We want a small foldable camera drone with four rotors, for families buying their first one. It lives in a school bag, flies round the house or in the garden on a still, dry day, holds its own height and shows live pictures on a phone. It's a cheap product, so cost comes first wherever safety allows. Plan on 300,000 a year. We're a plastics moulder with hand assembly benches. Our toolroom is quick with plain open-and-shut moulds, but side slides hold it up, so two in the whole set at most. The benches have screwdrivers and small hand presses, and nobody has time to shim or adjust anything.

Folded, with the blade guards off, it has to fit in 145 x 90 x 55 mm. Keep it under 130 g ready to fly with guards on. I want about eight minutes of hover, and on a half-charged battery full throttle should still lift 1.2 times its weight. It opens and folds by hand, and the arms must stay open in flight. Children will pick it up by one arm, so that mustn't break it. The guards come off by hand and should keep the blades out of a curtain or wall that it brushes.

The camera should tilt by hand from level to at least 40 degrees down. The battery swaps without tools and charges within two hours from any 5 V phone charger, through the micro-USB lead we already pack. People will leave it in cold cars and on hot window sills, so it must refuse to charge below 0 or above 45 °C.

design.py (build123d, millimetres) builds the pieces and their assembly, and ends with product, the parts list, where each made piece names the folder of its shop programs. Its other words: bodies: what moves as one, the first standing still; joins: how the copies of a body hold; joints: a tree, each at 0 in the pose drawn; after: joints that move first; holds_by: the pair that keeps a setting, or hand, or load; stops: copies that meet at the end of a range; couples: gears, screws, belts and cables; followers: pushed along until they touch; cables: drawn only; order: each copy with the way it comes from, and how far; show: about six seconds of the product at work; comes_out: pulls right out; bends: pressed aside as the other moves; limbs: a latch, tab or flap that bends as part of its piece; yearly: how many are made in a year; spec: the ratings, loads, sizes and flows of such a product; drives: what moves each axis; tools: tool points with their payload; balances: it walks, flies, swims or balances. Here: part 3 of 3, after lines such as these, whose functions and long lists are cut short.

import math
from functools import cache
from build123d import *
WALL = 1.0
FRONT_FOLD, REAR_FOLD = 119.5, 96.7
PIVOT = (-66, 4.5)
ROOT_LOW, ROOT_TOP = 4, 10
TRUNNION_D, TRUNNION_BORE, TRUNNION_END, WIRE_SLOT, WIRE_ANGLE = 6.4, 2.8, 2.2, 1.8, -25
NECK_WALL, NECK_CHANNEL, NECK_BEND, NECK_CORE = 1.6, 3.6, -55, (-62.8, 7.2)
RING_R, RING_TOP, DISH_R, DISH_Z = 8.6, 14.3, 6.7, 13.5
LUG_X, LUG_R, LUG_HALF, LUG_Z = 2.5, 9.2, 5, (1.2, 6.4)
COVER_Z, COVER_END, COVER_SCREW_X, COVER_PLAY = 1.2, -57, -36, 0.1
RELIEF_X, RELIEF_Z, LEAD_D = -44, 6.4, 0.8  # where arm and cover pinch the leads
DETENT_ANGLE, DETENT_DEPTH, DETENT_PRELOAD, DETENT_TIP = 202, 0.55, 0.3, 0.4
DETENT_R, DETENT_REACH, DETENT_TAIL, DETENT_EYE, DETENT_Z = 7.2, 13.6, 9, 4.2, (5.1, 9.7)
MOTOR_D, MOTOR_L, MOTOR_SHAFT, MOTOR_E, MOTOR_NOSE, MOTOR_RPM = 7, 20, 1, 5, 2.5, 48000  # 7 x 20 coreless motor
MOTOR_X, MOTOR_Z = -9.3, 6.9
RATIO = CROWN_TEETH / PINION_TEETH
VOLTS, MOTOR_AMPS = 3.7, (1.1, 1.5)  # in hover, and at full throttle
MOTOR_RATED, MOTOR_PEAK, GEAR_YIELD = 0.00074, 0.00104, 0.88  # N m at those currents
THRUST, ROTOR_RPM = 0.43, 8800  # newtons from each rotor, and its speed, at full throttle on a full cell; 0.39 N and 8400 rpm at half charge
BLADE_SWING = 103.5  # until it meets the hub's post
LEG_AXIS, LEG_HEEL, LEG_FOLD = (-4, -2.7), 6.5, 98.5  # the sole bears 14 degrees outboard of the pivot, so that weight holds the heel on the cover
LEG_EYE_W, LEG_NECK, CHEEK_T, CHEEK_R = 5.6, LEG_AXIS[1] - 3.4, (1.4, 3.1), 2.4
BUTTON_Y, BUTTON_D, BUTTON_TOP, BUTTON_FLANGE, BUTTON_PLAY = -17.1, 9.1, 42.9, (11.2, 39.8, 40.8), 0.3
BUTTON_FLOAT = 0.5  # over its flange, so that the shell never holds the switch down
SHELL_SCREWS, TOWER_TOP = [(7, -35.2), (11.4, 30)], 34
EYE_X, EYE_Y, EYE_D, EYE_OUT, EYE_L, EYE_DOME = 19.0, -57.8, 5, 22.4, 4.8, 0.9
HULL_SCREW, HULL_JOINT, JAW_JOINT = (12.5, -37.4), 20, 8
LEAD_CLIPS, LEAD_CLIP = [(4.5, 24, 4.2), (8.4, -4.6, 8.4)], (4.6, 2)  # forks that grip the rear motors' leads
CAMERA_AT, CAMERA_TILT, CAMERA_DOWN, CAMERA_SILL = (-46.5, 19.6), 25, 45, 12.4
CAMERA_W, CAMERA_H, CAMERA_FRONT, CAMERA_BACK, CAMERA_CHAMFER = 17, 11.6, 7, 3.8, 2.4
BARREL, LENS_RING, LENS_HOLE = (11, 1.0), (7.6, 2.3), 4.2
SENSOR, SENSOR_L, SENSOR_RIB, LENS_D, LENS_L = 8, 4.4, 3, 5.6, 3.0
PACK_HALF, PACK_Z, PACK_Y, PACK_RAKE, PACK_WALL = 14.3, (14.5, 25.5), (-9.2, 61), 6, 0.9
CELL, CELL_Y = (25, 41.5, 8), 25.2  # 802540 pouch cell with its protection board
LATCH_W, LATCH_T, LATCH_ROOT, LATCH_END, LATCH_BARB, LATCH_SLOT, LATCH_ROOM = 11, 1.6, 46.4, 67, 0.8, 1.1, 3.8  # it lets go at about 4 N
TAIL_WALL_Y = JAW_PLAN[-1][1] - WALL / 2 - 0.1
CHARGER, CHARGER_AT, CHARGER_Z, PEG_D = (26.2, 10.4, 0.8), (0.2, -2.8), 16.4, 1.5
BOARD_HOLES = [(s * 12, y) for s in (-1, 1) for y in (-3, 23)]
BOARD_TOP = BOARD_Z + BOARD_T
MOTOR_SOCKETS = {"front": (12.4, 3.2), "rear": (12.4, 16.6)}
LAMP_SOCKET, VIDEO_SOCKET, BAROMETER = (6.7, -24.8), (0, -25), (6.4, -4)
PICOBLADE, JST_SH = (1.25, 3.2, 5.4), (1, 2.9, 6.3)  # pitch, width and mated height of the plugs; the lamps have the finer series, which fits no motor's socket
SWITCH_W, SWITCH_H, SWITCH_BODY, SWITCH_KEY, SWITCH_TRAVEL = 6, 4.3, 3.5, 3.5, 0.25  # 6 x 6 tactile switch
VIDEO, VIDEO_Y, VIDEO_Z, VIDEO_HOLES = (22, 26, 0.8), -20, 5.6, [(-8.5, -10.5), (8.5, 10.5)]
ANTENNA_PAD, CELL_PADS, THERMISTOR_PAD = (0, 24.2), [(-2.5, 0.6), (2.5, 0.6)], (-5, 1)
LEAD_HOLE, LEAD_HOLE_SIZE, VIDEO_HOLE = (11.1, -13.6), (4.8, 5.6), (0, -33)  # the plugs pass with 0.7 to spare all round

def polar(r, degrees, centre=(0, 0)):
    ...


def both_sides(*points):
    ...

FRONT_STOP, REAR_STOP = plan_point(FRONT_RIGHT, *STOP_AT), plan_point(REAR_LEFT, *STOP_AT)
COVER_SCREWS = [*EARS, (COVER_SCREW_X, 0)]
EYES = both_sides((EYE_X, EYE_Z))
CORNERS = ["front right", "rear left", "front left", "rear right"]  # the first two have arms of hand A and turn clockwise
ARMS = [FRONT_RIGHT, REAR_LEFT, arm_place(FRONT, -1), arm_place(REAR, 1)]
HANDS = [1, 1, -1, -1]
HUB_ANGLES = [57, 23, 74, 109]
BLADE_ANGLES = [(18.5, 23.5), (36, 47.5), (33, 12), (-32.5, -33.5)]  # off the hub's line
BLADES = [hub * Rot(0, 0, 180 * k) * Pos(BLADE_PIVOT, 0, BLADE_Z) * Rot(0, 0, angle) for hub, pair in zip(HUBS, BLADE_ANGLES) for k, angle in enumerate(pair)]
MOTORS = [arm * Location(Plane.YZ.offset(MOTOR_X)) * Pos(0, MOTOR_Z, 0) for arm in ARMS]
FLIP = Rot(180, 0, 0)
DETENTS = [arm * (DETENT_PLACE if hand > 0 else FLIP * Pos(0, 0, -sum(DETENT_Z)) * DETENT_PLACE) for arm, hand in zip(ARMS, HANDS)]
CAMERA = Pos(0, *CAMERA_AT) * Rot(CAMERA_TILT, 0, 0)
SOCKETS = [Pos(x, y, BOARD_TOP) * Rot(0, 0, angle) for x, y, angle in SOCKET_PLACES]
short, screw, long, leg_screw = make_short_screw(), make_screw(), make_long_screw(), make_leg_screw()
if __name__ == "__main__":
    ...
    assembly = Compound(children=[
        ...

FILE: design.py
        *[place * Pos(x, y, COVER_Z) * FLIP * short for place in ARMS for x, y in COVER_SCREWS],  # Cover screw
        *[Pos(x, y, BOARD_TOP) * short for x, y in BOARD_HOLES],  # Board screw
        *[Pos(x, VIDEO_Y + y, VIDEO_Z + VIDEO[2]) * short for x, y in VIDEO_HOLES],  # Board screw
        *[Pos(x, y, TOWER_TOP - WALL) * FLIP * screw for x, y in both_sides(*SHELL_SCREWS)],  # Shell screw
        *[Pos(x, y, z - WALL) * FLIP * screw for at, z in ((HULL_SCREW, HULL_JOINT), (REAR_STOP, JAW_JOINT)) for x, y in both_sides(at)],  # Shell screw
        *[Pos(place.position + Vector(0, 0, (DETENT_Z[1] - DETENT_Z[0]) / 2)) * long for place in DETENTS],  # Detent screw
        *[place * Pos(LEG_AXIS[0], LEG_EYE_W / 2 + CHEEK_T[0], LEG_AXIS[1]) * Rot(-90, 0, 0) * leg_screw for place in ARMS[::2]],  # Leg screw
    ])

GREY, BLACK = "#3d5866 plastic", "#1b1c1e plastic"


def moulded(name, material, finish, **more):
    return {name: {"folder": name.lower().replace(" ", "_"), "material": material, "finish": finish, **more}}


PIECES = {}
for name in ("Frame", "Upper shell", "Lower shell", "Power button", "Arm A", "Arm B", "Arm cover", "Leg cover", "Camera front", "Camera back", "Battery case", "Battery base"):
    PIECES |= moulded(name, "ABS", GREY)
for name in ("Nose", "Right leg", "Left leg", "Hub cap"):
    PIECES |= moulded(name, "ABS", BLACK)
for name in ("Blade A", "Blade B"):
    PIECES |= moulded(name, "PP", BLACK)
PIECES |= moulded("Guard", "PP", BLACK, flexible=True)
PIECES |= moulded("Eye", "PC", "#0c0c10 plastic")  # smoked, and lets the lamp's light through
PIECES |= moulded("Detent spring", "acetal (POM)", "white plastic", flexible=True) | moulded("Pinion", "acetal (POM)", "white plastic")
PIECES |= moulded("Crown gear", "PA6", "white plastic") | moulded("Hub", "PA6", BLACK)
PIECES |= moulded("Contact holder", "PA6-GF30", "black plastic")
# The crown gear reverses the sense: the clockwise rotors of hand A take the motors that turn anticlockwise, seen on the shaft
MOTOR_KINDS = {"A": ("anticlockwise", "white", "black"), "B": ("clockwise", "red", "blue")}  # sense, plus lead, minus lead
for letter, (sense, plus, minus) in MOTOR_KINDS.items():
    name = f"coreless motor 7 x 20, shaft 1, 3.7 V, {MOTOR_RPM} rpm, {sense}, {plus} and {minus} leads"
    PIECES |= {f"Motor {letter}": {"bought": name, "material": "steel, nickel plated", "finish": "nickel", "grams": 3.3},
               f"Motor shaft {letter}": {"bought": name, "material": "stainless steel", "finish": "steel", "grams": 0.15}}
SWITCH_NAME = "tactile switch 6 x 6 x 4.3, surface mount, 1.6 N"

PIECES |= {
    "Rotor shaft": {"folder": "rotor_shaft", "material": "stainless steel 304", "finish": "steel"},
    "Bush": {"folder": "bush", "material": "brass C360", "finish": "brass"},
    "Contact": {"folder": "contact", "material": "brass C260", "finish": "gold"},
    "Motor pad": {"folder": "motor_pad", "material": "foam", "finish": "black foam"},
    "Barometer pad": {"folder": "barometer_pad", "material": "foam", "finish": "black foam"},
    "Flight board": {"folder": "flight_board", "material": "FR4", "finish": "green"},
    "Charging board": {"folder": "charging_board", "material": "FR4", "finish": "green"},
    "Lamp": {"bought": "LED 3", "finish": "clear"},
    "Friction ring": {"bought": "ORING 2.5x1"},
    "Lens module": {"bought": "camera module 8 x 8, 640 x 480, with lens and ribbon", "material": "plastic and glass", "finish": "black plastic", "grams": 0.6},
    "Video module": {"bought": "2.4 GHz Wi-Fi video module 22 x 26, 3.7 V 0.9 W", "material": "FR4", "finish": "green", "grams": 3},
    "Cell": {"bought": "lithium polymer pouch cell 802540, 3.7 V, 600 mAh, 20 C, with protection board and thermistor", "material": "foil pouch, lithium polymer", "finish": "silver foil", "grams": 14.5},
    "Receptacle": {"bought": "battery blade socket, 2 ways, 5 mm pitch, 10 A", "material": "pa6 and phosphor bronze", "finish": "black plastic", "grams": 0.5},
    "Switch": {"bought": SWITCH_NAME, "material": "pa6", "finish": "black plastic", "grams": 0.25},
    "Switch key": {"bought": SWITCH_NAME, "material": "pom", "finish": "grey plastic", "grams": 0.025},
    "Socket": {"bought": "wire-to-board socket 1.25 mm, 2 ways, 2.5 A", "material": "pa6", "finish": "white plastic", "grams": 0.06},
    "Plug": {"bought": "crimp plug 1.25 mm, 2 ways, 2.5 A", "material": "pa6", "finish": "white plastic", "grams": 0.04},
    "Lamp socket": {"bought": "wire-to-board socket JST SH 1.0 mm, 2 ways, 1 A, surface mount", "material": "pa6", "finish": "white plastic", "grams": 0.05},
    "Lamp plug": {"bought": "crimp plug JST SH 1.0 mm, 2 ways, 1 A", "material": "pa6", "finish": "white plastic", "grams": 0.03},
    "Video socket": {"bought": "wire-to-board socket 1.25 mm, 3 ways, 2 A", "material": "pa6", "finish": "white plastic", "grams": 0.08},
    "Video plug": {"bought": "crimp plug 1.25 mm, 3 ways, 2 A", "material": "pa6", "finish": "white plastic", "grams": 0.05},
    "Hub screw": {"bought": "TAPPING 1.4x4", "finish": "nickel"},
    "Cover screw": {"bought": "TAPPING 1.4x4"},
    "Board screw": {"bought": "TAPPING 1.4x4"},
    "Shell screw": {"bought": "TAPPING 1.4x5"},
    "Detent screw": {"bought": "TAPPING 1.4x8"},
    "Leg screw": {"bought": "TAPPING 1.4x10"},
}


def copies(name, *numbers):
    return [f"{name}-{n}" for n in numbers]


def point(place, x=0.0, y=0.0, z=0.0):
    return list((place * Pos(x, y, z)).position)


def way(place, x, y, z):
    return list(Vector(point(place, x, y, z)) - place.position)


def put(names, source=None, travel=30):
    return {"put": [names] if isinstance(names, str) else names} | ({"from": source, "travel": travel} if source else {})


def loom(route, d, finishes, socket=None, series=PICOBLADE):
    """Wires side by side along a route of (body, point, direction or None). They end in the plug of a socket, the first wire at pin 1."""
    if socket:
        route = [*route, ("frame", point(socket, z=series[2]), DOWN)]
    points, across_route, stations = [Vector(p) for _, p, _ in route], None, []
    for k, (body, _, heading) in enumerate(route):
        along = (Vector(heading) if heading else (points[k] - points[k - 1]).normalized() + (points[k + 1] - points[k]).normalized()).normalized()
        across_route = (across_route - along * across_route.dot(along) if across_route else along.cross(Vector(UP)) if abs(along.Z) < 0.9 else Vector(1, 0, 0)).normalized()
        stations.append([body, points[k], along, across_route * 1.05 * d])
    if socket:
        row = Vector(way(socket, series[0], 0, 0))
        for station in stations:
            station[3] *= math.copysign(1, across_route.dot(row))
        stations[-1][3] = row
    return [{"d": d, "finish": finish, "through": [[body, list(at + pitch * (n - (len(finishes) - 1) / 2)), list(along)] for body, at, along, pitch in stations]}
            for n, finish in enumerate(finishes)]


def in_body(side, *points):
    return [("frame", (side * x, y, z), None) for x, y, z in points]


def arch_to(socket, start, series=PICOBLADE):
    """The crown of the bend by which wires come from the side of start and drop into a socket's plug."""
    toward = Vector(socket.position.X - start[0], socket.position.Y - start[1], 0).normalized()
    return "frame", list(Vector(point(socket, z=series[2] + LEAD_BEND)) - toward * LEAD_BEND), list(toward)


UP, DOWN = [0, 0, 1], [0, 0, -1]
GUARD_OFF = {"front": 100, "rear": 45}  # drawn down, clear of the arms and of each other
STOWED = {"front": (76, 89, -97), "rear": (-96, 96, -90)}  # hub off the arm and blades off the hub when packed, for an arm of hand A
LEAD_BEND = 3
LEAD_WAYS = {  # from the hinge, up beside the flight board and over it
    "front": [(12.4, -21.4, 28.3), (11.1, -18, 31.4), (11, -16.2, 35.2), (9.6, -11.6, 38.4), (5.2, -5.4, 38.9), (5.4, 1.2, 38.9)],
    "rear": [(9, 50.6, 3.2), (4.4, 45, 3.4), (3.4, 34, 3.6), LEAD_CLIPS[0], (7.6, 4, 7), LEAD_CLIPS[1], (10.4, -11.6, 12.4), (11.2, -13.4, 18), (11.4, -13.6, 26), (11.2, -13.2, 31),
             (9, -9.2, 34.8), (5, -1, 35.6), (3.2, 8, 37.4), (5, 14.6, 38.9)]}
bodies, joins, joints, stops, couples, bends, drives, cables, arm_steps = {"frame": []}, [], [], [], [], [], [], [], []
straighten, spin, packed, legs_up = {}, {}, {}, {}
guards_off = {f"{corner} guard": GUARD_OFF[corner.split()[0]] for corner in CORNERS}

for k, (corner, place, hand) in enumerate(zip(CORNERS, ARMS, HANDS)):
    n, (end, side_name) = k + 1, corner.split()
    side, front = (1 if side_name == "right" else -1), end == "front"
    letter = "A" if hand > 0 else "B"
    arm, motor, spindle = [f"{name} {letter}-{k % 2 + 1}" for name in ("Arm", "Motor", "Motor shaft")]
    cover = f"{'Leg' if front else 'Arm'} cover-{k // 2 + 1}"
    blades = copies("Blade B" if hand > 0 else "Blade A", 2 * (k % 2) + 1, 2 * (k % 2) + 2)
    bushes, cover_screws, leg, leg_screw_copy = copies("Bush", 2 * n - 1, 2 * n), copies("Cover screw", 3 * n - 2, 3 * n - 1, 3 * n), f"{side_name.title()} leg-1", f"Leg screw-{k // 2 + 1}"
    fold = FRONT_FOLD if front else REAR_FOLD
    bodies |= {f"{corner} arm": [arm, cover, motor, f"Motor pad-{n}", *bushes, *cover_screws, *[leg_screw_copy] * front],
               f"{corner} rotor": [f"Rotor shaft-{n}", f"Crown gear-{n}", f"Hub-{n}", f"Hub cap-{n}", f"Hub screw-{n}"],
               f"{corner} motor": [spindle, f"Pinion-{n}"], f"{corner} guard": [f"Guard-{n}"]}
    joins += [[bushes[0], arm, "press"], [bushes[1], arm, "press"], [f"Pinion-{n}", spindle, "press"],
              [f"Crown gear-{n}", f"Rotor shaft-{n}", "press"], [f"Hub-{n}", f"Rotor shaft-{n}", "press"],
              [f"Motor pad-{n}", cover, "glue"], [f"Motor pad-{n}", motor, "glue"]]
    hub_off, *blades_off = STOWED[end]
    packed[f"{corner} rotor"] = (place.orientation.Z + hand * hub_off - HUB_ANGLES[k] + 180) % 360 - 180
    packed |= {f"{corner} blade {b + 1}": hand * blades_off[b] - BLADE_ANGLES[k][b] for b in (0, 1)}
    joints += [
        {"name": f"{corner} fold", "type": "hinge", "on": "frame", "moves": f"{corner} arm", "at": point(place, PIVOT[0], hand * PIVOT[1], ROOT_LOW), "axis": [0, 0, hand],
         "range": [0, fold], "lifted": True, "holds_by": [f"Detent spring-{n}", arm]},
        {"name": f"{corner} rotor", "type": "hinge", "on": f"{corner} arm", "moves": f"{corner} rotor", "at": point(place, z=DISH_Z), "axis": UP},
        {"name": f"{corner} motor", "type": "hinge", "on": f"{corner} arm", "moves": f"{corner} motor", "at": point(MOTORS[k]), "axis": way(place, 1, 0, 0)},
        {"name": f"{corner} guard", "type": "slide", "on": f"{corner} arm", "moves": f"{corner} guard", "at": point(place, LUG_X + LUG_R), "axis": DOWN, "range": [0, GUARD_OFF[end]],
         "comes_out": True, "lifted": True, "holds_by": [f"Guard-{n}", cover]}]
    for b, blade in enumerate(blades):
        bodies[f"{corner} blade {b + 1}"] = [blade]
        joints.append({"name": f"{corner} blade {b + 1}", "type": "hinge", "on": f"{corner} rotor", "moves": f"{corner} blade {b + 1}", "at": point(BLADES[2 * k + b]), "axis": UP,
                       "range": [-BLADE_SWING - BLADE_ANGLES[k][b], BLADE_SWING - BLADE_ANGLES[k][b]], "holds_by": "load"})
        straighten[f"{corner} blade {b + 1}"] = -BLADE_ANGLES[k][b]
    if front:
        bodies[f"{corner} leg"] = [leg]
        joints.append({"name": f"{corner} leg", "type": "hinge", "on": f"{corner} arm", "moves": f"{corner} leg", "at": point(place, LEG_AXIS[0], 0, LEG_AXIS[1]), "axis": way(place, 0, 1, 0),
                       "range": [0, LEG_FOLD], "lifted": True, "holds_by": [cover, leg]})
        legs_up[f"{corner} leg"] = LEG_FOLD
        stops += [{"joint": f"{corner} leg", "at": at, "between": [leg, cover]} for at in (0, LEG_FOLD)]
    stops += [{"joint": f"{corner} fold", "at": 0, "between": [arm, "Frame-1" if front else "Lower shell-1"]},
              {"joint": f"{corner} fold", "at": fold, "between": [arm, "Upper shell-1"] if front else [cover, "Lower shell-1"]}]
    couples.append({"follows": f"{corner} motor", "drive": f"{corner} rotor", "ratio": -RATIO, "between": [f"Pinion-{n}", f"Crown gear-{n}"]})
    bends.append([f"Detent spring-{n}", arm])
    drives.append({"joint": f"{corner} rotor", "by": [motor, spindle], "rated": round(MOTOR_RATED * RATIO * GEAR_YIELD, 4),
                   "peak": round(MOTOR_PEAK * RATIO * GEAR_YIELD, 4), "speed": 6 * ROTOR_RPM, "brake": False})
    spin[f"{corner} rotor"] = -hand * 2160

    # The motor's leads pass the cover's boss and the pinch, enter the hollow pivot by its slot and leave under it; red or white is plus
    on_arm = [((MOTOR_X - MOTOR_L + 0.4, 0, MOTOR_Z), (-1, 0, 0)), ((COVER_SCREW_X, 2.8, RELIEF_Z), (-1, 0, 0)), ((RELIEF_X, 1, RELIEF_Z), (-1, -0.25, 0)), ((NECK_BEND + 1, 0, 7), None),
              ((*polar(3.7, WIRE_ANGLE, PIVOT), 7.6), (*polar(-1, WIRE_ANGLE), 0)), ((*PIVOT, 4.1), DOWN)]
    route = [(f"{corner} arm", point(place, x, hand * y, z), heading and way(place, heading[0], hand * heading[1], heading[2])) for (x, y, z), heading in on_arm]
    (x, y), (u, v) = polar(3.7, DETENT_ANGLE, PIVOT), polar(1, DETENT_ANGLE)
    route += [("frame", point(place, x, hand * y, 0.5), way(place, u, hand * v, 0)), *in_body(side, *LEAD_WAYS[end])]
    motor_socket = SOCKETS[(0 if front else 2) + (side < 0)]
    cables += loom([*route, arch_to(motor_socket, (0, MOTOR_SOCKETS[end][1]))], LEAD_D, [f"{colour} pvc" for colour in MOTOR_KINDS[letter][1:]], motor_socket)

    outward = way(place, 1, 0, 0)
    arm_steps += [
        {"group": f"{corner} motor", "steps": [put([motor, spindle]), put(f"Pinion-{n}", outward, 6)]},
        {"group": f"{corner} gear", "steps": [put(f"Rotor shaft-{n}"), put(f"Crown gear-{n}", UP, 16)]},
        {"group": f"{corner} cover", "steps": [put(cover), put(f"Motor pad-{n}", UP, 6)]},
        {"group": f"{corner} arm", "steps": [
            put(arm), put(bushes[0], UP, 6), put(bushes[1], DOWN, 12), put(f"@{corner} motor", DOWN, 14), put(f"@{corner} gear", DOWN, 20),
            put(f"Hub-{n}", UP, 6),  # pressed on while the pod is still open for the anvil
            put(f"@{corner} cover", DOWN, 8), put(cover_screws, DOWN, 10),
            *([put(leg, DOWN, 10), put(leg_screw_copy, way(place, 0, 1, 0), 20)] if front else []),
            put(blades, UP, 6), put(f"Hub cap-{n}", UP, 8), put(f"Hub screw-{n}", UP, 8)]}]

# It packs in turn: guards off, blades together, rear arms, legs, front arms
REAR_FOLDED, FRONT_FOLDED = [{f"{end} {side} fold": fold for side in ("right", "left")} for end, fold in (("rear", REAR_FOLD), ("front", FRONT_FOLD))]
for joint in joints:
    if joint["name"] in REAR_FOLDED | FRONT_FOLDED:
        joint["after"] = guards_off | packed | (REAR_FOLDED | legs_up if joint["name"] in FRONT_FOLDED else {})

# Lamp leads: red to the upper leg, which is the anode
for side, (x, z), place in zip((1, -1), EYES, SOCKETS[4:]):
    for finish, s in (("red pvc", 1), ("black pvc", -1)):
        pin = place * Pos(-s * JST_SH[0] / 2, 0, 0)
        route = [("frame", (x, EYE_Y + EYE_L + 1 + 4, z + s * 1.25), (0, 1, 0)), *in_body(side, (16.5 - 0.3 * s, -42.5, 33.6 + 0.5 * s), (11.6 - 0.5 * s, -35.5, 36.8))]
        cables += loom([*route, arch_to(pin, route[-1][1], JST_SH)], 0.6, [finish], pin, JST_SH)
# Video module: its plug's three wires and the camera's ribbon
VIDEO_TOP, VIDEO_PLACE = VIDEO_Z + VIDEO[2], Pos(*VIDEO_SOCKET, BOARD_TOP)
cables += loom([("frame", (8, -27, VIDEO_TOP), UP), *in_body(1, (4.4, -31, 14), (0.3, -33, 21), (0, -33, 30), (0, -32, 35.6)), arch_to(VIDEO_PLACE, VIDEO_HOLE)], 0.7,
               ("red pvc", "yellow pvc", "black pvc"), VIDEO_PLACE)
cables += loom([("camera", point(CAMERA, y=WALL - CAMERA_FRONT + SENSOR_L), way(CAMERA, 0, 1, 0)), ("camera", point(CAMERA, y=CAMERA_BACK + 0.5), way(CAMERA, 0, 1, 0)),
                *in_body(1, (0, -38, 20.5), (0, -36.5, 15), (0, -36, 9)), ("frame", (0, VIDEO_Y - 12.25, VIDEO_TOP + 0.6), (0, 1, 0))], 0.3, ["orange polyimide"])
# The two wire antennas, whose far ends are free, and the leads of the cell and of its thermistor, whose other end lies on the cell's minus
cables += loom([("frame", (*ANTENNA_PAD, BOARD_TOP), UP), *in_body(1, (0, 28, 34.3), (0, 38, 34.5)), ("frame", (0, 51.5, 34), (0, 1, 0))], 0.8, ["white pvc"])
cables += loom([("frame", (-2.4, VIDEO_Y + 12, VIDEO_TOP), UP), ("frame", (-2.4, VIDEO_Y + 15.4, VIDEO_TOP + 3.4), (0, 1, 0)), ("frame", (-2.4, 21, VIDEO_TOP + 3.4), (0, 1, 0))], 0.8, ["grey pvc"])
for (x, y), d, finish in zip([*CELL_PADS, THERMISTOR_PAD], (1.2, 1.2, 0.7), ("red pvc", "black pvc", "yellow pvc")):
    cables += loom([("battery", (x, CELL_Y - CELL[1] / 2, 21.2), (0, -1, 0)), ("battery", (x, y + 1.1, 20.05), (0, -1, -1)),
                    ("battery", (x, y, CHARGER_Z + CHARGER[2]), DOWN)], d, [finish])

PACK = ["Battery base-1", "Battery case-1", "Cell-1", "Charging board-1", "Receptacle-1"]
SOCKET_COPIES, PLUG_COPIES = [[*copies(kind.title(), 1, 2, 3, 4), *copies(f"Lamp {kind}", 1, 2), f"Video {kind}-1"] for kind in ("socket", "plug")]
bodies |= {"camera": ["Camera front-1", "Camera back-1", "Lens module-1", *copies("Friction ring", 1, 2)], "battery": PACK, "button": ["Power button-1"], "key": ["Switch key-1"]}
LATCH_LIFT = math.degrees(math.atan((LATCH_BARB + 0.3) / (TAIL_WALL_Y - WALL - LATCH_ROOT)))

product = {
    "name": "Folding camera quadcopter",
    "yearly": 300000,
    "pieces": PIECES,
    "bodies": bodies,
    "joins": [*joins, *[[f"Eye-{n}", "Nose-1", "glue"] for n in (1, 2)], *[[f"Lamp-{n}", f"Eye-{n}", "glue"] for n in (1, 2)],
              ["Camera back-1", "Camera front-1", "glue"], ["Lens module-1", "Camera front-1", "glue"],
              ["Barometer pad-1", "Frame-1", "glue"], ["Charging board-1", "Battery base-1", "glue"], ["Receptacle-1", "Charging board-1", "solder"],
              ["Battery case-1", "Battery base-1", "weld"],  # by ultrasound, on a bead that melts away
              ["Cell-1", "Battery base-1", "glue"],  # double-sided tape
              *[[f"Contact-{n}", "Contact holder-1", "press"] for n in (1, 2)], *[[name, "Flight board-1", "solder"] for name in ("Contact-1", "Contact-2", "Switch-1", *SOCKET_COPIES)],
              *[[a, b, "press"] for a, b in zip(PLUG_COPIES, SOCKET_COPIES)]],  # the plugs' own friction locks, undone by hand
    "joints": [*joints,
               {"name": "camera tilt", "type": "hinge", "on": "frame", "moves": "camera", "at": point(CAMERA), "axis": [1, 0, 0], "range": [-CAMERA_TILT - 2, CAMERA_DOWN - CAMERA_TILT],
                "holds_by": ["Friction ring-1", "Lower shell-1"]},
               {"name": "battery", "type": "slide", "on": "frame", "moves": "battery", "at": [0, CELL_Y, sum(PACK_Z) / 2], "axis": [0, 1, 0], "range": [0, 72], "comes_out": True,
                "after": {"latch": LATCH_LIFT}, "holds_by": ["Battery base-1", "Lower shell-1"]},
               {"name": "button", "type": "slide", "on": "frame", "moves": "button", "at": [0, BUTTON_Y, BUTTON_TOP], "axis": DOWN, "range": [-BUTTON_FLOAT, SWITCH_TRAVEL]},
               {"name": "key", "type": "slide", "on": "frame", "moves": "key", "at": [0, BUTTON_Y, BOARD_TOP + SWITCH_BODY], "axis": DOWN, "range": [0, SWITCH_TRAVEL],
                "holds_by": ["Switch-1", "Switch key-1"]}],
    "followers": [{"joint": "key", "between": ["Switch key-1", "Power button-1"], "toward": -1}],
    "limbs": [{"name": "latch", "of": "Battery base-1", "box": [[-LATCH_W / 2 - 0.3, LATCH_ROOT + 0.1, PACK_Z[0] - 2], [LATCH_W / 2 + 0.3, LATCH_END + 1, PACK_Z[0] + 4]],
               "at": [0, LATCH_ROOT + 0.1, PACK_Z[0] + LATCH_T / 2], "axis": [1, 0, 0], "range": [0, LATCH_LIFT]}],
    "stops": stops,
    "couples": couples,
    "bends": bends,
    "drives": drives,
    "tools": [{"on": "Lens module-1", "at": point(CAMERA, y=-CAMERA_FRONT - LENS_RING[1]), "payload_kg": 0}],
    "balances": True,
    # Rail VBAT: the cell, 3.7 V, 3.8 A in hover and 6.3 A at full throttle, by the receptacle and the two contacts to the flight board's planes.
    # Rail +3V0: regulator U5 from VBAT, 3.0 V, 40 mA, for processor U1, radio U2, gyro U3, barometer U4 and amplifiers U6 to U9. The switch turns U5 on, and U1 then holds it on.
    # Rail VBUS: the micro-USB socket on the battery, 5 V 0.5 A, to its charger, which reads the cell's thermistor by the yellow lead and charges from 0 to 45 C only.
    # Motors, 1.1 A in hover and 1.5 A at full throttle: MOSFETs Q1 to Q4 with diodes D1 to D4, sockets J1 to J4, a pair of leads through each hollow pivot.
    # Each MOSFET stands on a 20 milliohm shunt, R21 to R24; amplifiers U6 to U9, of gain 20, give U1 0.6 V at full throttle and 2.2 V with the rotor blocked.
    # Lamps: Q5, sockets J5 and J6, 15 mA each; their 1.0 mm plugs and the motors' 1.25 mm plugs can't be swapped.
    # Rail VIDEO_PLUS: VBAT, switched in the plus lead by Q7, 0.25 A, socket J7, with a serial line through 1 k; the module's ribbon feeds the lens module.
    # There is no stop button: U1 cuts the motors on the handset's command, on loss of signal or when one draws 2.5 A for 0.3 s, and the battery pulls out.
    "cables": cables,
    # The plugs are crimped to their leads beforehand and go in with them
    "order": [
        *arm_steps,
        # Both boards are soldered on the bench, away from the ABS
        {"group": "contacts", "steps": [put("Contact holder-1"), put(copies("Contact", 1, 2), DOWN, 14)]},
        {"group": "board", "steps": [put("Flight board-1"), put(["Switch-1", "Switch key-1"], UP, 8), put(SOCKET_COPIES, UP, 8), put("@contacts", DOWN, 6)]},
        {"group": "charger", "steps": [put("Charging board-1"), put("Receptacle-1", UP, 6)]},
        {"group": "battery", "steps": [put("Battery base-1"), put("@charger", UP, 8), put("Cell-1", UP, 8), put("Battery case-1", UP, 14)]},
        {"group": "nose", "steps": [put("Nose-1"), put(copies("Eye", 1, 2), [0, -1, 0], 8), put(copies("Lamp", 1, 2), [0, 1, 0], 10)]},
        {"group": "camera", "steps": [put("Camera front-1"), put("Lens module-1", way(CAMERA, 0, 1, 0), 12), put("Camera back-1", way(CAMERA, 0, 1, 0), 6),
                                      put("Friction ring-1", [1, 0, 0], 4), put("Friction ring-2", [-1, 0, 0], 4)]},
        {"group": "lid", "steps": [put("Upper shell-1"), put("Power button-1", DOWN, 16)]},
        # Each arm is held until its detent is screwed down, which then keeps it upright
        put("Lower shell-1"), put("Video module-1", UP), put(copies("Board screw", 5, 6), UP), put("@rear left arm", UP, 14), put("@rear right arm", UP, 14),
        put(copies("Detent spring", 2, 4), UP, 12), put(copies("Detent screw", 2, 4), UP, 14), put("@camera", UP, 18),
        # The rear motors' plugs and the video plug come up through the bare deck
        put("Frame-1", UP, 30), put(copies("Shell screw", 5, 6, 7, 8), DOWN, 28), put("Barometer pad-1", UP, 10), put("@board", UP, 18), put(copies("Board screw", 1, 2, 3, 4), UP, 12),
        put("@front right arm", UP, 14), put("@front left arm", UP, 14), put(copies("Detent spring", 1, 3), UP, 10), put(copies("Detent screw", 1, 3), UP, 14),
        put("@nose", UP, 12), put(PLUG_COPIES, UP, 8),
        # The lid lies on its back with the button in its hole, and the body is turned over onto it
        put("@lid", UP, 24), put(copies("Shell screw", 1, 2, 3, 4), DOWN, 42), put("@battery", [0, 1, 0], 74), put(copies("Guard", 1, 2, 3, 4), DOWN, 34)],
    "show": [{"move": {"button": SWITCH_TRAVEL}, "seconds": 0.2}, {"move": {"button": 0}, "light": True, "seconds": 0.2},
             {"move": straighten, "seconds": 0.4}, {"move": spin | {"camera tilt": -CAMERA_TILT}, "seconds": 2.6, "steady": True},
             {"move": guards_off, "seconds": 0.5}, {"move": {name: spin.get(name, 0) + value for name, value in packed.items()}, "seconds": 0.7},
             {"move": REAR_FOLDED, "seconds": 0.7}, {"move": legs_up, "seconds": 0.3}, {"move": FRONT_FOLDED, "seconds": 0.7}],
    "spec": {"grams": 104, "volts": VOLTS, "watts": 14, "run_hours": 0.13,
             "loads": [{"on": f"Hub-{n}", "newtons": THRUST, "way": UP} for n in (1, 2, 3, 4)]},
}
